**Hand-over note after the customer visit**

The customer runs a 300 mm wafer fab and wants to strip photoresist after etch and implant. They need a single-wafer plasma strip tool with three load ports and four process stations. Wafers come from closed pods and go back to them. Plan for about 40 tools a year.

What they need:

- Four wafers are stripped at once on supports heated to 250 °C. Radicals should do the work; ions must be kept off the wafers.
- When one station is opened for service, at least two others keep running.
- Between pod and process, wafers meet only filtered air or vacuum. In vacuum, nothing that sheds may run open beside them.
- Hot wafers must not go back into plastic pods.
- With doors shut, the tool is at most 4.1 m long, 2.2 m wide and 2.7 m high. Its mass is at most 3.3 t without the pumps, which stand under the floor.
- Pods hold 25 wafers. The load plane is 900 mm above the floor and the ports are 505 mm apart. SEMI E15.1, E47.1, E57, E62 and E63 apply.
- Services come up through the floor: 208 V three-phase at 125 A, air at 6 bar, cooling water, nitrogen and two process gases.
- Reaching into the loading area stops pods and port doors, but not wafers already in process.
- One technician can open a chamber without a hoist.
- The near front corner needs a floor tie for a downward pull of 2 kN.

We have machining, sheet metal, welding, coating and clean assembly in house. Our suppliers offer castings, forgings, extrusions, mouldings, spinning, printed parts, ceramics, quartz, plating, circuit boards and the usual vacuum and motion components.

The designer's answer:

**What drives the design**

A wafer weighs only 128 g and lies loose on its carrier. I size the robots for 2 m/s², about what friction will hold. The large loads come from the atmosphere on the vacuum bodies, the lids with their sources, and the valve seals. Four stations must fit within 2.2 m of width, and opening one may stop only one other.

**Two lanes instead of one hub**

One vacuum robot in the middle could serve all four stations. With its hub 900 mm before them, the outer stations lie 631 mm to the side, so it would need √(900² + 631²) = 1,099 mm of reach. Venting its chamber would also stop everything.

I use two like lanes, each with a lock, a robot and a twin chamber. A station then lies 195 mm off the lane's middle and needs 921 mm; the arm reaches 2 × 300 × cos 46° + 530 = 947 mm. Folded, it sweeps a radius of 375 mm and clears the side walls by 18 mm.

**Reaching three pods**

A pod must be entered straight. A fixed robot in the middle would meet the outer pods at an angle, 812 mm away. So the front robot rides on a 1,050 mm track, and its two arms reach 760 mm; the pods need 636 mm and the locks 650 mm. The 460 mm lift covers the 428 mm from the lowest pod slot to the transfer plane, with room to pick up.

Two fan-filter units stand on a closed ceiling above this robot, and the air leaves through a slotted floor. The controls sit over the filters.

**Force and torque at each axis**

- Track: about 60 kg × 2 m/s² = 120 N. A 400 W servo on a 20 mm lead gives 359 N.
- Front lift: about 27 kg, or 265 N. The same servo on a 10 mm lead gives 718 N and has a brake.
- Front turn, with the arms folded: at most 0.6 kg m² × 2 m/s² / 0.18 m = 7 N m. The 100:1 strain wave unit gives 32 N m.
- Front reach: 3.7 kg × 2 m/s² × 0.44 m = 3.3 N m, against 16 N m.
- Vacuum reach: about 5 kg × 2 m/s² × 0.6 m = 6 N m, against 25 N m. Swinging asks less. A crossed roller bearing takes the stretched arm's tilting moment of about 17 N m.
- Port door: about 17 kg, or 167 N, against 718 N.

**Moving wafers in vacuum without shedding**

A shaft through the wall would need a rotary seal. Instead, each motor's stator stands in air outside a 0.8 mm stainless can, and its rotor turns in vacuum inside. Two such modules are stacked: together they swing the arm, apart they stretch it.

Rubber belts would be open to the chamber, since the links are not sealed. Bare 301 stainless bands, 16 × 0.08 mm, run on smooth drums and are clamped to each. At the drive's 60 N m peak the pull is 60 / 0.046 = 1,304 N, or 1,019 MPa. Bending over the 40 mm idler adds 424 MPa. The sum is 1,443 MPa, against a yield of about 1,790 MPa. The weakest place is beside the 4.1 mm hole for the small drum's clamp: without any friction on the drum it would see 1,304 / 0.95 + 369 = 1,740 MPa on average. The hole's notch raises the tension at its edge about 2.4 times, past yield, so there the band relies on its grip. How much that takes off must be worked out before release; if it is too little, the amplifiers must cap the drives' peak. The front arms work in filtered air and keep toothed belts.

**Shutting the slits**

A plain sliding gate would drag its seal over the seat. Mine first draws back 4 mm, then drops 60 mm. A 63 mm piston gives 1.87 kN at 6 bar, and a 1 in 4 wedge with 60% left after friction makes 4.5 kN. Seal and atmosphere push back with about 4 kN on a narrow gate. The gates of the 580 mm slits have two actuators each.

**Plasma above, wafer below**

Plates on both sides of the wafer would draw ions onto it. I make the plasma in a quartz tube above, with a coil round it, and let radicals down through an earthed grid. A slotted shield between coil and tube blocks the coil's electric field.

The pedestal's top lies 16 mm below the passing blade. The stretched arm sags an estimated 7 mm at its rated load. Three pins lift the wafer. On its way out, a wafer can rest on a cooled plate in the lock, whose rack holds two wafers going in and two coming out.

**Vessels, frames and skins**

Stainless bodies would resist wear better. But the transfer bodies and their lids alone would then gain about 640 kg, which takes a sum of about 2,960 kg past the limit of 3.3 t. All vacuum bodies are 6061-T6, routed from billets. Castings would need patterns for only 80 of each a year, and their pores can leak. Routing asks for wide corners, so most cavities have 42 mm radii.

A transfer lid is 25 mm thick and sags an estimated 1.7 mm under vacuum, which lifts its rim. Rigid screws would be pried, so shoulder screws hold it through disc springs.

Frames are sawn steel tube, drilled in jigs and welded. Skins are laser-cut and some are folded, which needs no special tooling at this volume. Arm links are milled, and their outer edges and pocket rims get 0.5 mm chamfers. That costs some milling time, but raw edges could cut a fitter's hands. Hubs and shafts are turned.

**Loading and safety**

Three pins locate each pod on a plate, which a 70 mm air slide carries. A light curtain in the side guards stops the port drives and dumps the ports' air. Rod locks then hold the slides, while robots and plasma run on. Two stop buttons and three cover switches cut the drives, the air, the generators and the heaters.

**Bought parts and lines**

Rails, screws, motors, reducers, valves, generators, matching boxes, quartz and ceramic blades are bought. The moving cables on track, lift and port doors run in energy chains. The track's 12 mm cable bends at 95 mm. Gas lines pass round the lid hinges; RF and water are uncoupled before a lid rises.

**Assembly and service**

The base frame comes first, then its services. Each lane is built up from its transfer body: drives from below, arm, gates, lock and chamber. The front module joins as one unit, followed by side panels and pods.

For a chamber lid with its sources I allow 120 kg, which asks 120 × 9.81 × 0.38 = 450 N m when shut. Two 1,500 N struts on a 0.283 m lever give 850 N m. Open at 55°, the lever is still 0.23 m and the load's arm is shorter. The 56 kg transfer lid does need a hoist.

**Check against the brief**

- Four heated stations: met in layout; 250 °C and ion blocking to be tested.
- Two stations left running: met in layout, as each lane has its own lock, robot and vacuum lines; interlocks to be tested.
- Filtered air, shedding and wafer cooling: to be tested.
- Size: met, at 3.69 × 1.94 × 2.45 m against 4.1 × 2.2 × 2.7 m. Raised lids make it about 3.9 m long.
- Mass: met by estimate. The budget is 2,650 kg, and a sum of the pieces comes nearer 2,960 kg, of 3,300 kg allowed.
- Pods and ports: met with 25 slots, at 900 and 505 mm; fit to the standards to be tested.
- Services: all come through the floor, but the current isn't shown to fit, as the 125 A leave no reserve. Generators 80 A, heaters up to 19 A on one line and controls 25 A make 124 A. Either the controls must keep generators and heaters from drawing full power together, or the customer must be asked for a larger feed.
- Loading area: missed. The circuit stops what it should, but an arm that comes up through the 99 mm between two shelves isn't seen. Before release, fixed guards must close the ways in below the lowest beam at 918 mm. Their room beside the moving docks has to be worked out: an undocked plate runs out 10 mm past its shelf's nose, just where a guard would stand. Stopping time, and reach under that beam, are to be tested.
- Chamber opened by one person: met by estimate. The struts give 850 N m against 450 N m with the lid shut, and still 690 N m when it is open.
- Floor tie: to be tested. 2 kN at 100 mm puts about 830 N along each of four M6 screws, and 500 N across it, which they hold. The foot bends between its webs, and at 4 mm it would see about 210 MPa, close to the yield of S235. That is too little margin for a tie, so foot and webs are 6 mm thick: 1,000 N × 57 mm − 667 N × 38 mm = 32 N m, or about 96 MPa on a strip 55 mm wide.

Weak spots still open: the 4 mm key on the elbow's 10 mm post is small, and its load has to be worked out. The keyways of the front arms' shoulder pulleys come near yield at the drives' peak, so they need a lower torque limit or a stronger metal. A band kinks if the vacuum arm is pushed more than about 3° past its range, so a hard stop must catch the arm before that. The band's fatigue life is untested, and must first be calculated at the idler and the holes.

The model that follows doesn't show the guards of the loading area yet.

design.py (build123d, millimetres) builds the pieces and their assembly, and ends with product, the parts list, where each made piece names the folder of its shop programs. Its other words: bodies: what moves as one, the first standing still; joins: how the copies of a body hold; joints: a tree, each at 0 in the pose drawn; stops: copies that meet at the end of a range; loops: pins that close a linkage; couples: gears, screws, belts and cables; cables: drawn only; order: each copy with the way it comes from, and how far; show: about six seconds of the product at work; yearly: how many are made in a year; spec: the ratings, loads, sizes and flows of such a product; drives: what moves each axis; tools: tool points with their payload. Part 1 of 8:

FILE: design.py
"""A 300 mm plasma strip tool: three load ports, a two-arm track robot, and two vacuum lanes of lock, handler and twin chamber."""

import math
from collections import defaultdict, namedtuple
from contextlib import contextmanager

from build123d import *


# x runs from the ports to the chambers, y along the ports; x = 0 is the face that the ports bolt to.
# Front module
HALF_W, TOP, SKIRT = 875, 2450, 80  # half the width over the skins, roof, lower edge of the skins
TOP_DEPTH, DEPTH = 770, 850  # depth above and below the rear slope
SLOPE_TOP, SLOPE_FOOT = 2155, 2097
SKIN, THIN_SKIN, SEAM = 2, 1.5, 1  # sheets, and half the gap between two skins
SIDE = HALF_W - SKIN  # outer face of the frame
POST_L, POST_W, LIGHT_WALL, TUBE_WALL, HEAVY_WALL = 160, 100, 3, 5, 6  # each wall is as thick as its screws
RAIL_H, RAIL_W = 80, 40
REAR_POST_X = TOP_DEPTH - SKIN - POST_L
DECK_SEAM, BAND_SEAM, DOOR_SEAM = 2040, 1588, 1450
PANEL_X0, PANEL_X1, HINGE_X, PLINTH_SEAM = 72, 630, 646, 280  # edges of the side panels, the upper door's hinge line, the seam above the plinth
PANEL_SCREW_X, SKIN_SCREW_Y = (85, 620), (-684, -228, 228, 684)
STRIP_SCREW_X, STRIP_SCREW_Z, TOP_STRIP_SCREW_Z = 735, (150, 450, 680, 960, 1305, 1665, 1955), (2190, 2300, 2410)
CORNER_SCREWS = {"Top cover": ((804, 2087), (804, 2430)), "Intake panel": ((754, 2020),)}  # y and z of screws into the corner posts
STIFFENER_PITCH, STIFFENER_Z, STIFFENER_T, PANEL_EARTHS = 138, (1510, 1686), 4, ((148, 1920), (118, 1218))  # bars behind the display; earth terminals of two panels
FASCIA_HALF = 830
VENT_L, VENT_W, VENT_PITCH, VENT_ROW, VENT_Z = 78, 8, 152, 75, 2260  # slots of the top cover
BAND_HALF, BAND_Z, BAND_HOLE, BAND_PITCH, BAND_ROWS = 700, 1849, 20, 30, 9  # perforated intake band
UPPER_WINDOW, DOOR_WINDOW = (245, 570, 2088, 2388), (227, 497, 800, 1368)  # x0, x1, z0, z1
PANE, PANE_LAP, PANE_SCREW_Z = 6, 16, (866, 1088, 1310)
HINGE_Z, LEAF_L, LEAF_H, LEAF_T = (2210, 2390), 38, 55, 8
LATCH_X, LATCH_Z, LATCH_HOLE = 184, (2105, 2363), 22
PULL_W, PULL_H, DOOR_PULLS, UPPER_PULL = 18, 90, ((157, 1170), (570, 1170)), (166, 2250)
DISPLAY_AT, DISPLAY_W, DISPLAY_H = (280, 1595), 130, 148
STOP_AT, STOP_D = (592, 1331), 76
STOP_SCREWS, SWITCH_SCREWS = (-10, (-20, 20)), (0, (-20, 20))  # in the backs of a stop station and a lid switch
BOX_X0, BOX_X1, BOX_OUT, BOX_TOP, BOX_NECK = 155, 545, 145, 278, 172  # low box on the plinth
BOX_WINDOW = (290, 112, 168)  # length, height, height of its middle
BOX_MID, BOX_SEAM, BOX_LEAF = (BOX_X0 + BOX_X1) / 2, 243, (18, 50, 6)  # the flap's hinge line; a leaf's length, height and thickness
BREAKER_Z, BOX_WAY_Z = 215, 232  # the breaker's middle, and where its cables pass the wall behind it
FLAP_PULL_L, FLAP_PULL_Z = 40, 88
PLINTH_SLOT = (78, 142, 95, 101)  # x and z; it lies in the plinth and not in the long post beside it
WING_OUT, WING_Z0, WING_Z1, WING_T, WING_POST, WING_RAIL = 490, 806, 1788, 40, 80, 30
WING_TABS = (-355, -75)  # x of the pane's tabs on the rails
WING_TAB_Z = (1075, 1522)
WING_SCREW_Z = (900, 1200, 1400, 1700)
WING_STRAP_Z, WING_STRAP, WING_STRAP_X, WING_SPARE_Z = (905, 1295, 1690), (88, 130, 3), 47, (1183, 1264)  # straps from the wing to the corner post; four blanked holes in its post
TAB_L, TAB_W, TAB_T = 26, 30, 4
CURTAIN_Z0, CURTAIN_L, CURTAIN_DEAD = 888, 778, 30  # its lowest beam passes 18 above an undocked dock plate
CURTAIN_WAY_Z, WING_WAY_Z = 1606, 1767  # the curtain's lead
TOWER_AT, TOWER_OUT, TOWER_D, LAMP_H, LAMP_TOP = (-795, 2300), 50, 48, 36, 1896
ANCHOR_Y, ANCHOR_W, ANCHOR_OUT, ANCHOR_H, ANCHOR_T = -802, 120, 120, 80, 6
CROSS_Y, FRONT_FEET_X = (-600, 0, 600), (140, 640)
PAD, PAD_T, FOOT_THREAD, FOOT_SPARE = 70, 20, 16, 15  # a foot's stud stands so far up in the tube above its pad
GRILLE_X, GRILLE_SLOT, FILTER_Y, DECK_T = (180, 450), (130, 24), 350, 4
FILTER_MOUTH, IONISER_X, DUCT_X, CEILING_WAY = (90, 708, 290), 66, 806, 50  # x0, x1 and half the width of a filter's opening
CEILING_WAYS, COVER_SWITCH_X = ((DUCT_X, 80), (DUCT_X, 700), (150, 740)), 180  # cable ways in each half of the ceiling
DECK_WAYS, DECK_WAY = ((660, -660), (660, 0), (660, 660), (100, -660)), (90, 60)  # cable ways
COMPUTER_AT, DRIVE_SUPPLY_AT, LOGIC_SUPPLY_AT, FUSES_AT, DOOR_AMPLIFIER_AT, STOP_BOARD_AT = (380, -460), (340, 0), (380, 190), (380, 310), (380, 430), (380, -190)  # on the control deck
TRACK_AMPLIFIER_AT = (380, 605)

# Load port (SEMI E15.1, E63)
PORTS, PORT_PITCH, LOAD_Z = ("near", "middle", "far"), 505, 900
PLATE_W, PLATE_T, PLATE_Z0, PLATE_Z1 = 470, 15, 90, 1370
MOUTH_W, MOUTH_H, MOUTH_Z = 360, 300, 1065
BEZEL_W, BEZEL_H, BEZEL_T = 426, 360, 3
SHELF_W, SHELF_OUT, SHELF_Z0, SHELF_Z1, SHELF_WALL = 406, 460, 785, 855, 8
COVER_W, COVER_OUT, COVER_R, COVER_LIP = 400, 160, 35, 20
COVER_SCREWS_AT, SHELF_SEAM = (16, 217), (66, 4, 1)  # y and z of two screws in a cover's front; length, width and depth of the seam in a shelf's nose
DOCK_X0, DOCK_X1, DOCK_W, DOCK_NOSE, DOCK_H, DOCK_T = -400, -40, 270, 210, 32, 12
DOCK_STROKE, PULL_STROKE, DOOR_STROKE = 70, 40, 370
DOCK_SLIDE, DOCK_SLIDE_X = (190, 80, 33), -265  # length, width and height of the air slide, and its middle
DOCK_LOCK = (25, 50, 20)  # length, width and height of the slide's rod lock
PULL_BLOCK_X, PULL_RAIL_L, PULL_CYLINDER, PULL_LUG_T = -77, 120, (75, 29), 10  # the door's guide, and its cylinder's length and width
PULL_OVER, DOOR_LAP = 5, 5  # the cylinder has so much stroke left when the door's flange, which laps the mouth, meets the plate
CLAMP_X, SEAT_SENSORS, MAPPER_Z = -76, ((-76, -58), (-76, 58), (-300, 62)), 1232
POD_FACE = -PLATE_T - BEZEL_T
POD_X = POD_FACE - 168  # wafer centre in a docked pod (SEMI E47.1)
POD_PINS, POD_PIN_D = ((80, -115), (80, 115), (-120, 0)), 12  # from the wafer centre (SEMI E57)
POD_W, POD_BODY, POD_L, POD_H, POD_WALL, POD_DOOR_T = 390, 340, 333, 318, 3, 17
FIRST_SLOT, SLOT_PITCH, SLOTS = 44, 10, 25  # SEMI E47.1
WAFER_D, WAFER_T = 300, 0.775
DOOR_T, KEY_Y, DOOR_PINS = 40, 69, ((-140, -100), (140, 100))  # SEMI E62
DOOR_POCKET = (260, 130, 30)
PORT_SCREW_Y, PORT_RAIL_Y, PORT_SCREW_Z, PORT_RAIL_L = -68, 60, 170, 500
CARRIAGE_H, CARRIAGE_OUT, ARM_W, ARM_T, ARM_X0 = 50, 110, 44, 40, -156
ARM_WAY = (105, 400)  # the plate's slot reaches so far above and below the raised arm's underside
CHAIN_POST, CHAIN_POST_AT, PORT_LOOP_Z = (25, 30), (170, 485), 280  # the door's energy chain: section, y and z of its post, and its lowest point, door up
LAMP_LEAD_Y, LAMP_CLIP_Z, CLIP_WALL = 197, (540, 880, 1220), 1.5  # the lamp bar's lead runs up beside the door's way
LAMP_BAR_Z, LAMP_BAR_L = 1264, 254
PORT_BOARD_Y, PORT_BOARD_Z, VALVE_Z, MOTOR_WAY, FEED_WAY = 140, 400, 580, (PORT_SCREW_Y - 80, 345), (140, 290)
CAP_WAY, CAP_WAY_Y, PLATE_WAY, LAMP_WAY, POST_WAY, WALL_WAY, WALL_WAY_Z = 8, 27, 20, (120, 485), 10, 60, 560  # cable ways
WIDE_WAY, SHELF_WAY, MAST_WAY_Z, HOOD_WAY = 24, (-130, 46), 660, 19  # cable ways
BOARD_L, BOARD_W, BOARD_T, BOARD_R, BOARD_EDGE, SPACER_H = 100, 70, 1.6, 2, 5, 10

# Screw axes of track, mast and ports: z along the screw, x up from the bed
SCREW_D, SCREW_UP, CARRY_UP, MOTOR_OFF, SERVO_TORQUE = 20, 32, 66, 80, 1.27
NUT_D, NUT_L, NUT_FLANGE, NUT_PCD, BUFFER = 39, 47, 10, 50, 8
HOUSING_W, HOUSING_L = 66, 36
HOUSING_MID = BUFFER + NUT_FLANGE + HOUSING_L / 2
SUPPORT_T, DRIVE_PLATE_T, DRIVE_PULLEY_Z, JOURNAL_D = 15, 14, -56, 12
MOTOR_STEP, MOTOR_PCD, MOTOR_SHAFT, MOTOR_FLANGE, MOTOR_L, BELT_SETTING = 8, 70, (14, 30), 8, 150, 2  # a 60 frame; it slides each way to tighten its belt
MOTOR_TOP = MOTOR_L - SUPPORT_T - MOTOR_STEP
END_AXIS, END_SHOULDER, END_W, END_HOLES = 28, 38, 70, 54  # BF15 and BK15
FLOATING_END, FIXED_END = (20, (10,), 6), (27, (6, 21), 5)  # length, where the screws stand, their size
GUIDE_H, BLOCK_HOLES, BLOCK_THREAD, BLOCK_GRIP = 30, (32, 36), 6, 5  # a size 20 block is tapped 6 deep; its screws go 5 in
BED_W, BED_FLOOR, GAUGE, RIB_W = 360, 12, 280, 40
RIB_H = CARRY_UP - GUIDE_H
Belt = namedtuple("Belt", "pitch width back cords small big")  # its back and its cords lie so far outside a pulley's tips; teeth of its small and its big pulley
HTD_5M = Belt(5, 9, 1.7, 0.57, 24, 48)
DRIVE_KEYS, DRIVE_KEY_L, DRIVE_KEY_Z = {JOURNAL_D: (4, 2.5, 1.8), MOTOR_SHAFT[0]: (5, 3, 2.3)}, 14, -45  # DIN 6885, by shaft: width, and depth in shaft and hub

# Front robot
ROBOT_X, TRACK_STROKE, TRACK_BED_L, TRACK_RAIL_L, TRACK_BLOCKS = 450, 2 * PORT_PITCH + 40, 1320, 1320, (-80, 90)  # 20 of overtravel beyond each outer port
TRACK_Z = SKIRT + RAIL_W + BED_FLOOR
SADDLE_T, SADDLE_W, SADDLE_Y0, SADDLE_Y1 = 20, 330, -125, 240
MAST_Y, MAST_L, MAST_RAIL_L, MAST_SCREW_Z, LIFT_STROKE = 215, 610, 560, 280, 460
CHAIN_D, CHAIN_END, TRACK_CHAIN_X, TROUGH_W, TROUGH_H, CHAIN_ARM_T, LIFT_CHAIN_Z = 20, 24, 680, 44, 25, 4, (560, 330)  # energy chains; the heights of the lift's fixed and moving end
TRACK_CABLE, TRACK_CHAIN_R, CABLE_CLIP_X = 12, 95, (105, 145)  # the carriage's cable bends at 8 diameters, and is clipped to the mast's back
TRACK_CHAIN_Z = SKIRT + RAIL_W + SKIN + CHAIN_END / 2  # of the run in the trough
CHAIN_RISE = TRACK_CHAIN_Z + 2 * TRACK_CHAIN_R - CHAIN_END / 2 - TRACK_Z - CARRY_UP - SADDLE_T  # from the saddle to the chain's moving end
LIFT_PLATE_T, BRACKET_Z, BRACKET_T, COLUMN_D, COLUMN_BORE, COLUMN_FLANGE = 15, 262, 30, 120, 104, 150
TURRET_D, TURRET_WALL, TURRET_H, CARRIER_T, SHOULDER_Y = 236, 8, 129, 10, 60
OUTPUT_Z, REDUCER_D, REDUCER_FLANGE, REDUCER_PCD, OUTPUT_PCD = 19, 74, 95, 84, 46  # size 20 hollow unit
OUTPUT_PILOT, HUB_PILOT, PILOT_H, PILOT_PLAY, DOWEL_D = 36, 28, 3, 0.04, 3  # spigots and dowels that locate the links
DOWEL_FITS = (DOWEL_D, DOWEL_D + 0.05)  # reamed holes that hold a dowel, and that slide over it
STATOR_D, ROTOR_BORE, MOTOR_END, CAP_T = 60, 33, -70, 6
CORE_D, SUN_BORE, FIXED_BORE, KEY_W, KEY_DEPTH, PRESS, GLUE_GAP = 20, 18, 10, 4, 2.2, 0.02, 0.04
TURN_RANGE, ARMS = (-80, 260), (("lower", -1), ("upper", 1))
ARM_Z = 838  # underside of the upper arms, lift down
TURRET_Z = ARM_Z - OUTPUT_Z - CARRIER_T - TURRET_H
COLUMN_H = TURRET_Z - OUTPUT_Z - CARRIER_T - BRACKET_Z - BRACKET_T

# Arms of both robots
FRONT_LINK, FRONT_HAND, FRONT_FOLD, FRONT_OUT = 220, 330, 110, 12  # link, wrist to wafer centre, the upper arm's angle folded and stretched
VACUUM_LINK, VACUUM_HAND, VACUUM_FOLD, VACUUM_OUT = 300, 530, 122, 46
# The links in vacuum are open to the chamber, so their belts are bare stainless bands on smooth drums, clamped to each of them.
Band = namedtuple("Band", "width thick hole small big")  # small and big: the diameters of its middle layer on the two drums
STEEL_BAND = Band(16, 0.08, 4.1, 46, 92)
ARM_BELT, ARM_KEY = {"Front": HTD_5M, "Vacuum": STEEL_BAND}, {"Front": ("Key", 10), "Vacuum": ("Drive key", DRIVE_KEY_L)}
TALLER = {kind: belt.width - HTD_5M.width for kind, belt in ARM_BELT.items()}  # heights in a link are the front robot's; all above a wider belt's middle rises by so much
LINK_H, LINK_WALL, LINK_BOSS, LINK_FLOOR, LEVEL, LINK_COVER = 30, 6, 8, 3, 34, 1.5
BIG_END, SMALL_END = {"Front": 48, "Vacuum": 57}, 36  # the small end leaves 6 round the elbow hub's flange, for a belt up to 4.5 thick to go in
PULLEY_Z, TEETH_Z0, TEETH_Z1, PULLEY_NUT_H, FLANGE_OUT, FLANGE_SEAT, FLANGE_D, FLANGE_PRESS = 13, 14.5, 24.5, 5, 6, 31, 52, 0.05  # each pulley has a flange below its teeth
HUB_D, HUB_PCD, POST_PCD, POST_BOSS, COVER_SCREWS = 48, 40, 25, 38, {"Front": 1, "Vacuum": 5}
BEARING_Z, NUT_THREAD, POST_TOP = (14, 28), 14, 40
POST_SEAT, BEARING_PRESS, SPACER_L = 14.98, 0.01, 8.9  # only the outer rings are tight; the spacer is 0.1 shorter than the hub's shoulder, which sets a light preload
IDLER_D, IDLER_THROW, IDLER_Y = 20, 3, {"Front": 20.9, "Vacuum": 16.5}  # where each belt runs tight
IDLER_SCREW = {"Front": ((4, 20), 5), "Vacuum": ((5, 25), 11)}  # its size, and how deep its head is sunk
POST_SCREW = {"Front": ("Cap screw", (4, 8), 4), "Vacuum": ("Button screw", (4, 10), 2.2)}  # likewise
BAND_IDLER_D, BAND_IDLER_H, BAND_IDLER_STEM, BAND_IDLER_HEAD = 40, 18, 17, 4  # its roller is 500 band thicknesses across
DRUM_TOP = TEETH_Z1 + TALLER["Vacuum"]
DRUM_MID = (TEETH_Z0 + DRUM_TOP) / 2
BAND_CLAMP_W, BAND_CLAMP_T = 12, {"Big": 2, "Small": 4}
BAND_CLAMP_GRIP, BAND_CLAMP_WAY = 8, 8.5  # a clamp grips so long a piece of the band; its screw comes through a way so wide in the link's wall
BAND_BACK = {"Big": (STEEL_BAND.big + STEEL_BAND.thick) / 2, "Small": (STEEL_BAND.small + STEEL_BAND.thick) / 2}  # its outer radius on each drum
WRAP_SKEW = 7  # the idler draws the middle of each wrap so many degrees toward itself
# Angles of a band's clamps from the line of its drums, arm folded. At half stroke each lies in the middle of its wrap, and it never leaves the wrap.
BAND_CLAMP_AT = {"Big": 180 - WRAP_SKEW - (VACUUM_FOLD - VACUUM_OUT) / 2, "Small": WRAP_SKEW - (VACUUM_FOLD - VACUUM_OUT)}
HAND_T, BLADE_T, BLADE_W, BLADE_ROOT, BLADE_NECK, UPPER_RISE = 9, {"Front": 3, "Vacuum": 4}, 90, (30, 70), (130, 170), 20
VACUUM_LEVEL = LEVEL + TALLER["Vacuum"]
RISER_Y, RISER_T = 113, 6

# Vacuum lanes: y from the lane's middle
LANES = (("near", -1), ("far", 1))
LANE_Y, BODY_Z, BODY_H, LID_T, FLOOR, WALL = 436, 1250, 220, 25, 25, 35
BODY_TOP = BODY_Z + BODY_H
TRANSFER_X0, TRANSFER_X1, TRANSFER_HALF, NOSE_HALF, CHAMFER_X = 1300, 2340, 428, 262, 1690
LOCK_HALF, LOCK_X, PUMP_Y, HANDLER_X, POCKET_R = 255, 1100, -125, 1820, 42
CHAMBER_X1, CHAMBER_HALF, CHAMBER_WALL, STATION_X, STATION_Y, STATION_BORE = 3060, 395, 30, 2720, 195, 350
THROAT_X1, THROAT_HALF, THROAT_STEP, EXHAUST_X, EXHAUST_D = 2690, 345, 15, 2950, 63
PLANE_Z, SLIT_H, SLIT_W, WIDE_SLIT = 1372, 50, 336, 580  # transfer plane and slits (SEMI E21)
GATE_T, GATE_LAP, GATE_H, GATE_STROKE, GATE_BACK, GATE_STEM, GATE_HOLE = 36, 15, 72, 60, 4, 28, 56
GATE_STEM_D, GATE_SHOULDER, GATE_FLANGE = 44, 44, 58  # the stem's shoulder stands so high behind its gate, past the slit's middle; half the actuator's flange
DOVETAIL_D, DOVETAIL_DEPTH, DOVETAIL_ANGLE, DOVETAIL_ENTRY = 8.7, 3.9, 60, 9  # groove of a gate's seal, and the hole that its cutter enters by
GATE_STEMS = {"Narrow": (0,), "Wide": (-125, 125)}
ROUGHING_D, GAUGE_BORE, TRANSFER_PUMP = 38, 12, (1640, -100)
KF_SEAT, KF_FLANGE, KF_GAP, KF_CLAW_PCD, KF_LEG = (41.2, 2.5), 55, 3.9, 71, 65  # ISO-KF 40: seat of the centring ring, flange, gap at the ring
ISO_FLANGE, ISO_FLANGE_T, ISO_PCD, ISO_SEAL, ISO_LEG, THROTTLE_H = 130, 12, 110, 85, 88, 30  # ISO-F 63
GAUGE_AT, COLD_PLATE, WALL_COOLER_AT = {"Lock": (980, -125), "Transfer": (1640, 100), "Chamber": (2410, 0)}, (80, 120, 12), (2600, 230)
VENT_SWITCH_AT, WAFER_SENSORS, SENSOR_H = (1195, -190), ((1450, 0), (2200, -82), (2200, 82)), 22  # on the lids of lock and transfer body
RACK_SLOTS, RACK_PITCH, RACK_STROKE, RACK_Z, RACK_T, RACK_POST, RACK_DRIVE, RACK_MOTOR = 4, 18, 72, 26, 12, (45, 161), (-110, 125), 60  # from the lock's middle and underside
COOLER_D, COOLER_H, COOLER_FOOT, LEDGE_D = 270, 35, 170, 46
CORD, THIN_CORD, JOINT_SEAL_H = 5, 3.5, 180  # O-ring cords
COLD_GROOVE, HOT_GROOVE = (1.26, 0.78), (1.5, 0.84)  # width and depth in cords: 22% squeeze and 80% fill; 16% and 62%, which grow to 21% and 76% at 250 C
VIEW_L, VIEW_H, VIEW_Z, VIEW_PLATE, VIEW_PANE_T = 190, 84, 1385, (290, 160, 8), 10
MANIFOLD = (200, 150, 14)
ROUND_COVER_AT, ROUND_COVER = (2160, 150), (80, 25)  # x and height on a transfer body's outer side; diameter and thickness
LID_EDGE, SHOULDER_SCREW, SPRING_BORE = 12.5, (8, 20), 17  # a transfer lid's shoulder screws: from its edge, their shoulder, their counterbore
LID_DISCS, LID_DISC, LID_STACK = 5, (8.2, 16, 0.9), 5.5  # disc springs under each head, DIN 2093 A 16: 6.25 high free, and fitted so high with 600 N
LIFTING_X, LIFTING_Y, JACKING_X = (1560, 2160), 220, 1970  # M8 threads in a transfer lid, for a hoist's eyebolts and for two screws that lift it off its seal
HANDLE_H, HANDLES = 40, {"Short handle": (140, 1400, 220), "Long handle": (320, 2020, 365)}  # on a transfer lid: pitch of the screws, x and y
DRIVE_D, DRIVE_FLANGE, DRIVE_PCD, DRIVE_CASE_H, DRIVE_BASE_H, DRIVE_HOLE, DRIVE_PLAY = 180, 220, 202, 114, 34, 100, 0.1
BIG_STATOR_D, CAN_D, CAN_WALL, BIG_ROTOR_BORE, RING_H, RING_PCD = 150, 115.6, 0.8, 98, 15, (45, 83)
MODULE_H = DRIVE_CASE_H + DRIVE_BASE_H
VACUUM_ARM_Z = PLANE_Z - BLADE_T["Vacuum"] - HAND_T - 2 * VACUUM_LEVEL
PEDESTAL_D, PEDESTAL_T, PEDESTAL_Z, STEM_D, STEM_FLANGE, HEATER_D = 316, 22, 1330, 90, 226, 170  # of the 16 between blade and pedestal the stretched arm sags 4 with a wafer, 7 at its rated load
PIN_R, PIN_ANGLES, PIN_D, PIN_STROKE, PIN_DRIVE_Y, SPIDER_Z, SPIDER_T = 120, (45, 135, 270), 4, 26, 110, 1277, 6
STEM_HEAD, TONGUE_W, TONGUE_H, TONGUE_PLAY = 22, 8, 2.5, 0.1  # a lift's stem clocks its load by a tongue
QUARTZ_D, QUARTZ_H, SOURCE_BORE, CAP_D, GAS_CAP_T, COMB_R, GRID_D = 190, 240, 170, 290, 20, 132, 240
HOOP_R, HOOP_TUBE, HOOP_ENDS = 110, 8, (220, 200)  # water tubes in lid and gas caps: radius, side, angles of inlet and outlet
SHIELD_D, SHIELD_H, COIL_D, COIL_TUBE, COIL_PITCH, COIL_TURNS, COIL_Z = 196, 220, 244, 8, 16, 3, 100  # 20 of air from coil to shield, 8 from turn to turn
SHIELD_SEAM, SHIELD_SLOTS = 2, [(angle - 3.5, angle + 3.5, 30, SHIELD_H - 30) for angle in range(15, 360, 15)]  # degrees
STEM_PCD, STEM_HOLE_ANGLE = STEM_FLANGE - 18, 22.5
LINER_D, LINER_H, LINER_SEAM, GRID_T = STATION_BORE - 1, PEDESTAL_Z - BODY_Z - FLOOR, 1, 3
COMB_ANGLES = {"First comb": 270, "Second comb": 30, "Third comb": 150}
COMB_H, COMB_SCREW_X, COMB_PIN = QUARTZ_H - 2, 26, (8, 12)  # a comb ends below the cap, and slides on its dowel: size, and reach below the cap
CAP_CLAMP, TIE_ROD_OFF, TIE_ROD = (280, 240, 8), 122, (5, 290)  # side, bore and thickness of a gas cap's clamp; its rods stand 44 from the coil
RF_LEAD_R, RF_LEAD_D, RF_WAY = 180, 6, 50  # the live lead rises so far from a source's axis, 32 clear of the cap, through an insulator so wide
LID_X0, LID_X1, PIVOT_X, EAR_Y, EAR_W, LID_OPEN = 2345, 3052, 3100, 270, 40, 55
STRUT_Y, STRUT_FOOT, STRUT_HEAD_X, STRUT_STROKE, CLEVIS_H = 416, (2580, 830), 2810, 280, 30
HOOD_X0, HOOD_X1, HOOD_HALF, HOOD_H, HOOD_LIP = 2430, 3028, 345, 295, 22
GAS_WAY_Y, GAS_WAY_Z, WATER_WAY_X, WATER_WAY_Z = 90, 272, HOOD_X0 + 25, (275, 248)
HOOD_KNOB_AT = (325, 137)  # y and z on the hood's front
MATCH_X, MATCH_Y, MATCH = 2750, 145, (500, 200, 105)
TOP_BOX_X, TOP_BOX = 2745, (310, 150, 100)
SIDE_BOX_X0, SIDE_BOX_X1, SIDE_BOX_Z0, SIDE_BOX_Z1, SIDE_BOX_Y, SIDE_BOX_D = 2385, 3200, 1180, 1405, 905, 30
REAR_STOP_AT, FLOW_AT, PROBE_AT = (3040, 1025), (2688, 725), (2890, 110)
LID_SWITCH_X, STOP_SCREW_X, STOP_ARM_X1 = 3150, 2760, SIDE_BOX_X1 - 10  # beside the rear stop; the end of the tube behind it
FAR_SWITCH_AT = (2200, 1150)  # the far lid's switch, on its skirt
GAUGE_L, GLAND_H, LUG_L = 88, 14, 14
CHAMBER_EARTH, LID_EARTH, SOURCE_EARTH = (200, 170), (3068, EAR_Y), (132, -54)  # earth terminals: y and z on a chamber's back, x and y on its lid and from a source's axis

# Base frame
BASE_Z, BEAM, BASE_X0, BAY_X0, BASE_X1, BASE_HALF = 60, 80, 856, 1690, 2700, 868
SILL_Y, BEARER_X = 648, (1210, 1520, 2130, 2500)
POWER_X, GAS_X, AMPLIFIER_X, AMPLIFIER_Y, TRAY_T, SHELF_T = 1250, 2250, 1730, 250, 5, 3
BASE_EARTH_Y, FRONT_EARTH, SERVICES_X = -750, (750, 480), 2780  # earth terminals of both frames; where the fab's lines come through the floor
BAY_TOP, BAY_MID, TRAY_Z, SHELF_Z = 700, 460, 316, 462
SIDE_PANEL_Z, SKIRT_Z = (520, 1030), (705, 1285)
SKIRT_X1 = 2390
SKIRT_PULL_AT, SKIRT_PULL_L = (1895, 722), 215
SWITCH_AT, SWITCH_BOX, DUMP_X, DUMP_Y = (738, 850), (165, 300, 140), (990, 1135), -500  # y and z of the main switch on the base's back; the dump valves on its tray
SWITCH_PLATE, FORELINE_Y = (620, 845, 560, 1010), LANE_Y - 300  # y and z of the main switch's plate; both chambers' lines drop between the lanes, clear of it
BOX_FOOT, BOX_FOOT_HOLE = 50, 7.5  # the M6 screws of power box and gas box lie 1 m apart: wide holes take up their scatter
MOTION_BOX = (200, 130, 120)  # the contactors and relays of lid struts and rack drives
GAUGE_PANEL_Z0, SHELF_LIP = 142, 30
GAUGES = ((940, 345), (1133, 310), (1325, 325), (1528, 325))
KNOBS, NEEDLE_AT, BUTTONS_AT = ((1015, 285), (1135, 215)), (1050, 362), (1140, 415)

# Fasteners: thread: pitch, clearance hole, cap head, hexagon socket
METRIC = {3: (0.5, 3.4, 5.5, 2.5), 4: (0.7, 4.5, 7, 3), 5: (0.8, 5.5, 8.5, 4), 6: (1, 6.6, 10, 5), 8: (1.25, 9, 13, 6), 10: (1.5, 11, 16, 8)}
NUTS = {3: (5.5, 2.4), 4: (7, 3.2), 5: (8, 4.7), 16: (24, 8)}  # across flats, height
# Screws in air are set with thread locker; the vented ones, in vacuum, are locked by their preload alone.

UP, DOWN, FRONT, BACK, NEAR, FAR = (0, 0, 1), (0, 0, -1), (-1, 0, 0), (1, 0, 0), (0, -1, 0), (0, 1, 0)
CLEAR = 700  # how far a piece is drawn out to be clear of the rest
LOW, CUT, SIDES = (Align.CENTER, Align.CENTER, Align.MIN), Mode.SUBTRACT, (-1, 1)
HOLES, WAYS, THREADS = defaultdict(dict), defaultdict(dict), defaultdict(list)  # by piece: the screws that meet it, its cable ways, and the threads that the screws need


# ---------------------------------------------------------------- Features that many pieces share


def polar(radius, angle):
    return radius * math.cos(math.radians(angle)), radius * math.sin(math.radians(angle))


def circle_of(diameter, count, z, start=0):
    return [(*polar(diameter / 2, start + 360 * k / count), z) for k in range(count)]


def grid(xs, ys, zs):
    """All points of the given coordinates; a single number stands for itself."""
    xs, ys, zs = [v if isinstance(v, (tuple, list)) else (v,) for v in (xs, ys, zs)]
    return [(x, y, z) for x in xs for y in ys for z in zs]


def about(middle, off):
    return middle - off, middle + off


def block(x0, x1, y0, y1, z0, z1, mode=Mode.ADD):
    with Locations((x0, y0, z0)):
        Box(x1 - x0, y1 - y0, z1 - z0, align=Align.MIN, mode=mode)


def rod(diameter, start, end, at=(0, 0), plane=Plane.XY, mode=Mode.ADD):
    """A cylinder square to the plane, from start to end above it."""
    with Locations(plane.location * Pos(*at, start)):
        Cylinder(diameter / 2, end - start, align=LOW, mode=mode)


def turned(*profile):
    """Revolves the closed profile of (diameter, z) about z; a third number is the chamfer at that corner."""
    corners, points = [Vector(p[0] / 2, p[1]) for p in profile], []
    for k, corner in enumerate(corners):
        beside = (corners[k - 1], corners[(k + 1) % len(corners)])
        points += [corner + (other - corner).normalized() * profile[k][2] for other in beside] if len(profile[k]) > 2 else [corner]
    with BuildSketch(Plane.XZ) as section:
        with BuildLine():
            Polyline(*points, close=True)
        make_face()
    revolve(section.sketch, Axis.Z)


def outline(*corners):
    """A face through (x, y) corners; a third number is the radius at that corner."""
    with BuildSketch() as face:
        with BuildLine():
            Polyline(*[c[:2] for c in corners], close=True)
        make_face()
        for corner in corners:
            if len(corner) > 2:
                fillet(face.vertices().sort_by_distance(corner[:2])[0], corner[2])
    return face.face() if face.face().normal_at().Z > 0 else -face.face()


def rounded(length, width, radius, at=(0, 0)):
    with BuildSketch() as face:
        with Locations(at):
            RectangleRounded(length, width, radius)
    return face.face()


def strip(thickness, *corners):
    """The section of a bent sheet. One face runs through the corners, the metal lies to its left; a third number is the inside radius, else one thickness."""
    points = [Vector(c[:2]) for c in corners]
    ways = [(b - a).normalized() for a, b in zip(points, points[1:])]
    left = [Vector(-w.Y, w.X) * thickness for w in ways]
    right_face, left_face = [corners[0]], [tuple(points[0] + left[0])[:2]]
    for k in range(1, len(points) - 1):
        radius = corners[k][2] if len(corners[k]) > 2 else thickness
        turns_left = ways[k - 1].cross(ways[k]).Z > 0
        inner = points[k] + (left[k - 1] + left[k]) / (1 + ways[k - 1].dot(ways[k]))
        right_face.append((*corners[k][:2], radius + thickness * turns_left))
        left_face.append((inner.X, inner.Y, radius + thickness * (not turns_left)))
    return outline(*right_face, corners[-1], tuple(points[-1] + left[-1])[:2], *left_face[::-1])


def pan(length, width, height, thickness, lip=0):
    """A sheet with four flanges, open toward -z, its outer face on z = 0; the two end flanges may turn out as feet."""
    x, y, corner = length / 2, width / 2, 2 * thickness + 0.5
    ends = [(x + lip, -height + thickness), (x, -height + thickness)] if lip else [(x, -height)]
    along = strip(thickness, *ends, (x, 0), (-x, 0), *[(-u, v) for u, v in ends[::-1]])
    extrude(Plane.XZ * along, amount=y - corner, both=True)
    extrude(Plane.YZ * strip(thickness, (y, -height), (y, 0), (-y, 0), (-y, -height)), amount=x - corner, both=True)


def tube(piece, width, height, length, wall=TUBE_WALL):
    """A sawn length of hollow section along z, with its screw holes."""
    with BuildPart() as member:
        with BuildSketch():
            RectangleRounded(width, height, 1.5 * wall)
            RectangleRounded(width - 2 * wall, height - 2 * wall, 0.5 * wall, mode=CUT)
        extrude(amount=length)
        screw_holes(member, piece)
    return member.part


def groove(path, plane, cord=CORD, section=COLD_GROOVE):
    """Sinks the groove of an O-ring that lies round the face path into the plane."""
    half, deep = section[0] * cord / 2, section[1] * cord
    with BuildSketch(plane) as ring:
        add(Face(path.outer_wire().offset_2d(half), [path.outer_wire().offset_2d(-half)]))
    extrude(ring.sketch, amount=deep, dir=-plane.z_dir, mode=CUT)


def cord_ring(path, cord=CORD):
    """The O-ring of such a groove, which is sunk into z = 0."""
    line = path.outer_wire().moved(Pos(0, 0, -0.28 * cord))
    with BuildPart() as ring:
        with BuildSketch(Plane(line @ 0, z_dir=line % 0)):
            Circle(cord / 2)
        sweep(path=line)
    return ring.part


def make_bush(hole, length):
    """Lines a cable way; its collar lies on z = 0."""
    with BuildPart() as bush:
        turned((hole - 2, -length), (hole, -length), (hole, 0), (hole + 4, 0), (hole + 4, 1.5), (hole - 2, 1.5))
    return bush.part


def disc(diameter):
    return Face(Wire.make_circle(diameter / 2))


def screw_holes(builder, piece):
    """Clearance holes, counterbores and tapped holes for all screws that the layout puts through or into the piece, and its cable ways."""
    cuts, skin = defaultdict(list), builder.part.shells()
    THREADS[piece].clear()
    for at, way, d, length in WAYS[piece].values():
        cuts[d, length].append(Plane(at, z_dir=way))
    for at, way, d, length, sunk, tapped in HOLES[piece].values():
        pitch, clearance, head, _ = METRIC[d]
        if tapped:
            hits = sorted({round((p - at).dot(way), 6) for s in skin for p, _ in s.find_intersection_points(Axis(at, way))})
            enter, leave = [h for h in hits if h > -0.01][:2]
            depth = math.ceil(length - enter + 1.5 * pitch - 0.01)
            if depth + 2 * pitch + 0.3 * d + 1 > leave - enter:
                depth = leave - enter
            else:
                cuts[d - pitch, depth + 2 * pitch].append(Plane(at + way * enter, z_dir=way))
            cuts[d, depth].append(Plane(at + way * enter, z_dir=way))
            THREADS[piece].append({"male": False, "d": d, "pitch": pitch, "from": list(at + way * enter), "to": list(at + way * (enter + depth))})
        else:
            cuts[clearance, length].append(Plane(at, z_dir=way))
            if sunk:
                cuts[head + 1, sunk].append(Plane(at, z_dir=-way))
    for (diameter, depth), places in cuts.items():
        with Locations(*places):
            Cylinder(diameter / 2, depth, align=LOW, mode=CUT)


def make_cap_screw(d, length):  # ISO 4762
    _, _, head, socket = METRIC[d]
    with BuildPart() as screw:
        turned((0, -length), (d, -length, 0.1 * d), (d, 0), (head, 0), (head, d), (0, d))
        with BuildSketch(Plane.XY.offset(d)):
            RegularPolygon(socket / 2, 6, major_radius=False)
        extrude(amount=-0.55 * d, mode=CUT)
    return screw.part


def make_button_screw(d, length):  # ISO 7380
    head, high = (10.5 if d == 6 else 1.9 * d), 0.55 * d
    with BuildPart() as screw:
        turned((0, -length), (d, -length, 0.1 * d), (d, 0), (head, 0), (head, 0.3 * high), (0.9 * d, high), (0, high))
        with BuildSketch(Plane.XY.offset(high)):
            RegularPolygon(0.3 * d, 6, major_radius=False)
        extrude(amount=-0.6 * high, mode=CUT)
    return screw.part


def vented(screw):
    """Drilled through, so that no air stays under its tip."""
    bounds = screw.bounding_box()
    with BuildPart() as hollow:
        add(screw)
        rod(1, bounds.min.Z, bounds.max.Z, mode=CUT)
    return hollow.part


def make_set_screw(d, length):  # ISO 4026
    with BuildPart() as screw:
        turned((0, -length), (d, -length, 0.1 * d), (d, 0), (0, 0))
        with BuildSketch():
            RegularPolygon(d / 4, 6, major_radius=False)
        extrude(amount=-d / 2, mode=CUT)
    return screw.part


def make_threaded_rod(d, length):  # DIN 976
    with BuildPart() as stud:
        turned((0, -length), (d, -length, 0.12 * d), (d, 0), (0, 0))
    return stud.part


def make_nut(d):  # ISO 4032, and ISO 4035 on the feet
    flats, high = NUTS[d]
    with BuildPart() as nut:
        with BuildSketch():
            RegularPolygon(flats / 2, 6, major_radius=False)
            Circle(d / 2, mode=CUT)
        extrude(amount=high)
    return nut.part


def make_dowel(d, length):  # ISO 2338
    with BuildPart() as pin:
        turned((0, 0), (d, 0, 0.1 * d), (d, length, 0.1 * d), (0, length))
    return pin.part


def make_ring(inside, outside, width):
    with BuildPart() as ring:
        turned((inside, 0), (outside, 0), (outside, width), (inside, width))
    return ring.part


def make_o_ring(bore, cord):
    with BuildPart() as ring:
        Torus((bore + cord) / 2, cord / 2)
    return ring.part


def make_bearing_ring(bore, outside, width, outer):
    middle, low, high = (bore + outside) / 2, *about(width / 2, width / 5)
    with BuildPart() as ring:
        if outer:
            turned((middle - 1, 0), (outside, 0), (outside, width), (middle - 1, width), (middle - 1, high + 0.05), (middle + 1.6, high + 0.05), (middle + 1.6, low - 0.05), (middle - 1, low - 0.05))
        else:
            turned((bore, 0), (middle - 1.6, 0), (middle - 1.6, low), (middle + 1.5, low), (middle + 1.5, high), (middle - 1.6, high), (middle - 1.6, width), (bore, width))
    return ring.part


def boxed_unit(piece, length, width, height, foot=15):
    """A bought unit in a closed case on z = 0, with a foot at each end; its plugs, glands and vents are left out."""
    with BuildPart() as unit:
        Box(length, width, height, align=LOW)
        fillet(unit.edges().filter_by(Axis.Z), 3)
        Box(length + 2 * foot, width - 10, 3, align=LOW)
        screw_holes(unit, piece)
    return unit.part


# ---------------------------------------------------------------- Screw axes


def tip_diameter(belt, teeth):
    return round(teeth * belt.pitch / math.pi - 2 * belt.cords, 1)


def tooth_gaps(belt, teeth, z0, z1):
    """Cuts a pulley's gaps."""
    with BuildSketch(Plane.XY.offset(z0)) as gaps:
        with PolarLocations(tip_diameter(belt, teeth) / 2 + 1, teeth):
            SlotOverall(6.2, 3.3)
    extrude(gaps.sketch, amount=z1 - z0, mode=CUT)


def wrap(*wheels):
    """The face inside a band that runs counter-clockwise round (x, y, radius) wheels; one of negative radius presses on its back."""
    runs = []
    for (x0, y0, r0), (x1, y1, r1) in zip(wheels, wheels[1:] + wheels[:1]):
        out = math.degrees(math.atan2(y1 - y0, x1 - x0) - math.acos((r0 - r1) / math.dist((x0, y0), (x1, y1))))
        runs.append((Vector(x0, y0) + polar(r0, out), Vector(x1, y1) + polar(r1, out)))
    with BuildSketch() as face:
        with BuildLine():
            for (start, end), (onward, _) in zip(runs, runs[1:] + runs[:1]):
                Line(start, end)
                TangentArc(end, onward, tangent=end - start)
        make_face()
    return face.face()


def hull(r0, r1, length):
    """The face that wraps two circles, one at the origin and one length along x."""
    return wrap((0, 0, r0), (length, 0, r1))


def toothed_belt(belt, teeth, length, idler_y=None):
    """A belt from a pulley of so many teeth to its small one; the teeth that lie in the pulleys' gaps are left out."""
    wheels = [(0, 0, tip_diameter(belt, teeth) / 2), (length, 0, tip_diameter(belt, belt.small) / 2)] + [(length / 2, idler_y, -IDLER_D / 2 - belt.back)] * bool(idler_y)
    inside, outside = wrap(*wheels), wrap(*[(x, y, r + belt.back) for x, y, r in wheels])
    with BuildPart() as loop:
        with BuildSketch():
            add(outside)
            add(inside, mode=CUT)
            for run in inside.edges().filter_by(GeomType.LINE):
                with Locations(*[run.position_at(s, PositionMode.LENGTH) for s in range(3 * belt.pitch, int(run.length - 2.4 * belt.pitch), belt.pitch)]):
                    RegularPolygon(0.3 * belt.pitch, 6)
            add(outside, mode=Mode.INTERSECT)
        extrude(amount=belt.width)
    return loop.part


def key_plan(shaft, z):
    """The floor of a pulley's keyway in the +y side of a shaft."""
    width, deep, _ = DRIVE_KEYS[shaft]
    with BuildSketch(Plane.XZ.offset(deep - shaft / 2)) as slot:
        with Locations((0, z)):
            SlotOverall(DRIVE_KEY_L, width, rotation=90)
    return slot.sketch


def make_drive_pulley(piece, bore):
    """Its key carries the motor's peak of 3.8 N m at 43 MPa; the set screw only keeps it in place."""
    tip, (width, _, deep) = tip_diameter(HTD_5M, HTD_5M.small), DRIVE_KEYS[bore]
    with BuildPart() as pulley:
        turned((bore, 0, 0.5), (tip + 5, 0), (tip + 5, 1), (tip, 1), (tip, 11), (tip + 5, 11), (tip + 5, 12), (bore + 12, 12), (bore + 12, 19), (bore, 19, 0.5))
        tooth_gaps(HTD_5M, HTD_5M.small, 1, 11)
        block(-width / 2, width / 2, 0, bore / 2 + deep, 0, 19, CUT)
        screw_holes(pulley, piece)
    return pulley.part


def screw_length(stroke):
    return stroke + NUT_L + 2 * BUFFER


def make_ball_screw(stroke, tail=13):
    end = screw_length(stroke)
    with BuildPart() as screw:
        turned((0, DRIVE_PULLEY_Z), (JOURNAL_D, DRIVE_PULLEY_Z, 0.5), (JOURNAL_D, -36), (15, -36, 0.5), (15, 0), (SCREW_D, 0), (SCREW_D, end), (15, end), (15, end + tail, 0.5), (0, end + tail))
        extrude(key_plan(JOURNAL_D, DRIVE_KEY_Z), amount=DRIVE_KEYS[JOURNAL_D][0], dir=FAR, mode=CUT)
    return screw.part


JOURNAL_THREAD = {"male": True, "d": 15, "pitch": 1, "from": [0, 0, -36], "to": [0, 0, -26]}
NUT_HOLES = [polar(NUT_PCD / 2, a) for a in (60, 120, 240, 300)]


def tail_thread(end):
    return JOURNAL_THREAD | {"from": [0, 0, end + 38], "to": [0, 0, end + 27]}


def make_ball_nut(piece):
    with BuildPart() as nut:
        turned((SCREW_D + 0.1, 0), (62, 0), (62, NUT_FLANGE), (NUT_D, NUT_FLANGE), (NUT_D, NUT_L, 0.8), (SCREW_D + 0.1, NUT_L))
        Box(46, 70, NUT_L, align=LOW, mode=Mode.INTERSECT)
        screw_holes(nut, piece)
    return nut.part


def make_nut_housing():
    with BuildPart() as housing:
        with BuildSketch():
            add(rounded(CARRY_UP - 4, HOUSING_W, 3, ((CARRY_UP + 4) / 2 - SCREW_UP, 0)))
            Circle(NUT_D / 2 + 0.25, mode=CUT)
        extrude(amount=HOUSING_L)
        screw_holes(housing, "Nut housing")
    return housing.part


def make_drive_plate():
    with BuildPart() as plate:
        with BuildSketch():
            add(rounded(2 * SCREW_UP, MOTOR_OFF + 74, 3, (0, MOTOR_OFF / 2 - 1)))
            Circle(20.1, mode=CUT)  # pilot of the support unit
            with Locations((0, MOTOR_OFF)):  # the motor's pilot and bolts
                SlotCenterToCenter(2 * BELT_SETTING, 50.2, rotation=90, mode=CUT)
                with PolarLocations(MOTOR_PCD / 2, 4, 45, rotate=False):
                    SlotCenterToCenter(2 * BELT_SETTING, METRIC[5][1], rotation=90, mode=CUT)
        extrude(amount=-DRIVE_PLATE_T)
        block(-SCREW_UP, SCREW_UP, MOTOR_OFF - 34, MOTOR_OFF + 40, -MOTOR_STEP, 0, CUT)
        screw_holes(plate, "Drive plate")
    return plate.part


def make_fixed_support():
    with BuildPart() as unit:
        block(-26, 26, -26, 26, -SUPPORT_T, 0)
        rod(40, -SUPPORT_T - DRIVE_PLATE_T, -SUPPORT_T)
        rod(24.1, -30, 0, mode=CUT)
        rod(32.1, -24.05, -5.95, mode=CUT)
        screw_holes(unit, "Fixed support")
    return unit.part

def make_fixed_support_race():
    with BuildPart() as race:
        turned((15, -36), (24, -36), (24, -24), (32, -24), (32, -6), (24, -6), (24, 0), (15, 0))
    return race.part


def make_end_support(piece, length):
    with BuildPart() as unit:
        block(-END_AXIS, END_SHOULDER - END_AXIS, -END_W / 2, END_W / 2, 0, length)
        block(-END_AXIS, 20, -20, 20, 0, length)
        rod(22.1, 0, length, mode=CUT)
        rod(28.1, 1.95, 7.05, mode=CUT)
        screw_holes(unit, piece)
    return unit.part


def support_shim(piece, length):
    """Raises an end support to the screw's height."""
    with BuildPart() as shim:
        extrude(Plane.YZ.offset(-SCREW_UP) * rounded(END_W, length, 2, (0, length / 2)), amount=SCREW_UP - END_AXIS)
        screw_holes(shim, piece)
    return shim.part


def make_end_shim():
    return support_shim("End shim", FLOATING_END[0])


def make_held_shim():
    return support_shim("Held shim", FIXED_END[0])


def make_held_support_race():
    with BuildPart() as race:
        turned((15, 0), (22, 0), (22, 2), (28, 2), (28, 7), (22, 7), (22, 29), (25, 29), (25, 38), (15, 38))
    return race.part


def make_end_support_race():
    with BuildPart() as race:
        turned((15, 0), (22, 0), (22, 2), (28, 2), (28, 7), (22, 7), (22, 9), (15, 9))
    return race.part


def make_servo_motor():
    with BuildPart() as case:
        Box(60, 60, MOTOR_L - 25, align=LOW)
        chamfer(case.edges().filter_by(Axis.Z), 1.5)
        with Locations(*grid((-26, 26), (-26, 26), MOTOR_FLANGE)):  # room for its bolts
            Box(13, 13, MOTOR_L, align=LOW, mode=CUT)
        rod(50, -3, 0)
        rod(54, MOTOR_L - 25, MOTOR_L)  # encoder cap
        rod(MOTOR_SHAFT[0] + 0.1, -3, 120, mode=CUT)
        rod(30.6, 19.95, 80.05, mode=CUT)
        screw_holes(case, "Servo motor")
    return case.part


def make_servo_rotor():
    """It comes with its parallel key, DIN 6885 A 5 x 5 x 14, which is drawn as one with it."""
    d, out = MOTOR_SHAFT
    width = DRIVE_KEYS[d][0]
    with BuildPart() as rotor:
        turned((0, -out), (d, -out, 0.5), (d, 20), (30, 20), (30, 80), (d, 80), (d, 118), (0, 118))
        extrude(key_plan(d, DRIVE_KEY_Z + SUPPORT_T + MOTOR_STEP), amount=width, dir=FAR)
    return rotor.part


def guide_section(play):
    """The section of a size 20 profile rail, grown by the play."""
    half = [(0, 10 + play), (8, 10 + play), (10, 7.3 + play), (12, 7.3 + play), (14, 10 + play), (17.5 + play, 10 + play)]
    return outline(*half, *[(x, -y) for x, y in half[::-1]])


def make_guide_rail(piece, length):
    with BuildPart() as rail:
        extrude(guide_section(0), amount=length / 2, both=True)
        screw_holes(rail, piece)
    return rail.part


BLOCK_SPOTS = grid(GUIDE_H, about(0, BLOCK_HOLES[0] / 2), about(0, BLOCK_HOLES[1] / 2))
BLOCK_THREADS = [{"male": False, "d": 5, "pitch": 0.8, "from": [x, y, z], "to": [x - BLOCK_THREAD, y, z]} for x, y, z in BLOCK_SPOTS]


def make_guide_block():
    with BuildPart() as carriage:
        block(4.6, GUIDE_H, -22, 22, -25.25, 25.25)
        block(4.6, GUIDE_H - 1.3, -21.3, 21.3, -38.75, 38.75)  # end caps
        extrude(guide_section(0.1), amount=40, both=True, mode=CUT)
        for x, y, z in BLOCK_SPOTS:
            rod(5, x - BLOCK_THREAD, x, (y, z), Plane.YZ, CUT)
    return carriage.part


def bed_corners():
    """The extruded channel that carries a screw between two rails."""
    inner, outer = about(GAUGE / 2, RIB_W / 2)
    half = [(0, inner), (RIB_H, inner), (RIB_H, outer), (0, outer), (0, BED_W / 2), (-BED_FLOOR, BED_W / 2)]
    return [*half, *[(x, -y) for x, y in half[::-1]]]


def axis_bed(piece, length):
    with BuildPart() as bed:
        extrude(outline(*bed_corners()), amount=length)
        screw_holes(bed, piece)
    return bed.part


def make_track_bed():
    return axis_bed("Track bed", TRACK_BED_L)


def make_mast():
    return axis_bed("Mast", MAST_L)


# ---------------------------------------------------------------- Front robot


def make_saddle():
    with BuildPart() as saddle:
        with BuildSketch():
            add(rounded(SADDLE_W, SADDLE_Y1 - SADDLE_Y0, 12, (0, (SADDLE_Y0 + SADDLE_Y1) / 2)))
            with Locations((0, 85), (0, -75)):
                SlotOverall(180, 60, mode=CUT)
        extrude(amount=SADDLE_T)
        screw_holes(saddle, "Saddle")
    return saddle.part


def make_chain_trough():
    """Lies along y, from the track chain's fixed end to where its loop ends."""
    half = TROUGH_W / 2
    with BuildPart() as trough:
        extrude(Plane.XZ.offset(-RAIL_H / 2) * strip(SKIN, (-half, TROUGH_H), (-half, 0), (half, 0), (half, TROUGH_H)), amount=RAIL_H - CROSS_Y[0])
        screw_holes(trough, "Chain trough")
    return trough.part


def make_chain_arm():
    """Reaches from the saddle up and out over the trough."""
    tip, riser, top = TRACK_CHAIN_X - ROBOT_X + 15, BED_W / 2 + 20, CHAIN_RISE - CHAIN_ARM_T
    with BuildPart() as arm:
        extrude(Plane.XZ * strip(CHAIN_ARM_T, (SADDLE_W / 2 - 55, 0), (riser, 0), (riser, top), (tip, top)), amount=20, both=True)
        screw_holes(arm, "Chain arm")
    return arm.part


def make_chain_end():
    """Its chain leaves along z; its tab lies on x = 0."""
    with BuildPart() as end:
        block(0, CHAIN_END, -CHAIN_END / 2, CHAIN_END / 2, 15, 35)
        block(0, 3, -CHAIN_END / 2, CHAIN_END / 2, -15, 15)
        block(4, CHAIN_END - 4, 4 - CHAIN_END / 2, CHAIN_END / 2 - 4, 15, 35, CUT)
        screw_holes(end, "Chain end")
    return end.part


def make_lift_plate():
    low = BRACKET_Z - MAST_SCREW_Z - HOUSING_MID
    with BuildPart() as plate:
        extrude(Plane.XZ * rounded(BED_W, 32 - low, 8, (0, (32 + low) / 2)), amount=LIFT_PLATE_T)
        screw_holes(plate, "Lift plate")
    return plate.part


def make_lift_bracket():
    root = MAST_Y - CARRY_UP - LIFT_PLATE_T
    with BuildPart() as bracket:
        with BuildSketch():
            Circle(COLUMN_FLANGE / 2)
            Rectangle(COLUMN_FLANGE, root, align=(Align.CENTER, Align.MIN))
            Circle(COLUMN_BORE / 2, mode=CUT)
        extrude(amount=BRACKET_T)
        screw_holes(bracket, "Lift bracket")
    return bracket.part


def make_lift_column():
    with BuildPart() as column:
        turned((COLUMN_BORE, 0, 1), (COLUMN_FLANGE, 0), (COLUMN_FLANGE, 10, 1), (COLUMN_D, 10), (COLUMN_D, COLUMN_H, 0.5), (COLUMN_BORE, COLUMN_H, 0.5))
        screw_holes(column, "Lift column")
    return column.part


def make_column_head():
    with BuildPart() as head:
        turned((REDUCER_D + 0.05, -CARRIER_T, 0.5), (COLUMN_D, -CARRIER_T), (COLUMN_D, 0, 0.5), (REDUCER_D + 0.05, 0, 0.5))
        screw_holes(head, "Column head")
    return head.part


def make_turret():
    bore = TURRET_D - 2 * TURRET_WALL
    with BuildPart() as turret:
        turned((OUTPUT_PILOT, 0, 0.5), (TURRET_D, 0, 2), (TURRET_D, TURRET_H, 0.5), (bore, TURRET_H, 0.5), (bore, LINK_BOSS), (OUTPUT_PILOT, LINK_BOSS, 0.5))
        screw_holes(turret, "Turret")
    return turret.part


def make_turret_deck():
    with BuildPart() as deck:
        with BuildSketch():
            Circle(TURRET_D / 2)
            with Locations((0, -SHOULDER_Y), (0, SHOULDER_Y)):
                Circle(REDUCER_D / 2 + 0.025, mode=CUT)
        extrude(amount=-CARRIER_T)
        screw_holes(deck, "Turret deck")
    return deck.part


# One actuator serves the turn and both shoulders; z = 0 is the seat of its reducer's flange.


def spigot(bore, z):
    """The corners of a pilot that stands on z and enters this bore."""
    return (bore - PILOT_PLAY, z), (bore - PILOT_PLAY, z + PILOT_H, 0.5)


def make_reducer(piece):
    with BuildPart() as case:
        turned((26.2, -25.5), (REDUCER_D, -25.5, 0.8), (REDUCER_D, 0), (REDUCER_FLANGE, 0), (REDUCER_FLANGE, 8), (REDUCER_D, 8), (REDUCER_D, OUTPUT_Z - 1, 0.8),
               (62.2, OUTPUT_Z - 1), (62.2, 11.1), (68.2, 11.1), (68.2, 2.2), (26.2, 2.2), (26.2, -7.9), (48.2, -7.9), (48.2, -18.1), (26.2, -18.1))
        screw_holes(case, piece)
    return case.part


def make_reducer_output(piece):
    with BuildPart() as output:
        turned((26.2, 2.3), (68, 2.3), (68, 11), (62, 11), (62, OUTPUT_Z, 0.5), *spigot(OUTPUT_PILOT, OUTPUT_Z), (26.2, OUTPUT_Z + PILOT_H))
        screw_holes(output, piece)
    return output.part


def make_wave_generator(piece):
    with BuildPart() as shaft:
        turned((21, -31.5), (34, -31.5, 0.3), (34, -25.9), (26, -25.9), (26, -18), (48, -18), (48, -8), (26, -8), (26, OUTPUT_Z + 1, 0.5), (21, OUTPUT_Z + 1))
        screw_holes(shaft, piece)
    return shaft.part


def make_motor_housing():
    seat, pilot = STATOR_D + 0.05, REDUCER_D + 0.05
    with BuildPart() as housing:
        turned((pilot, -CARRIER_T, 0.5), (REDUCER_FLANGE, -CARRIER_T, 0.5), (REDUCER_FLANGE, MOTOR_END, 0.5), (80, MOTOR_END, 0.5), (80, -54), (STATOR_D - 3, -54),
               (STATOR_D - 3, -50), (seat, -50), (seat, -28, 0.5), (pilot, -28))
        screw_holes(housing, "Motor housing")
    return housing.part


def make_motor_stator():
    with BuildPart() as stator:
        turned((45.6, -4.5), (56, -4.5, 1), (56, 0), (STATOR_D, 0), (STATOR_D, 10), (56, 10), (56, 14.5, 1), (45.6, 14.5), (45.6, 10), (43, 10), (43, 0), (45.6, 0))
    return stator.part


def make_rotor_shaft():
    seat = ROTOR_BORE - 0.04
    with BuildPart() as shaft:
        turned((21, -62.5), (seat, -62.5, 0.4), (seat, -38), (38, -38), (38, -29.5), (34.04, -29.5, 0.3), (34.04, -31.5), (21, -31.5))
        screw_holes(shaft, "Rotor shaft")
    return shaft.part


def make_encoder_reader():
    with BuildPart() as reader:
        block(25.8, 37, -12, 12, 0, 14)
        screw_holes(reader, "Encoder reader")
    return reader.part
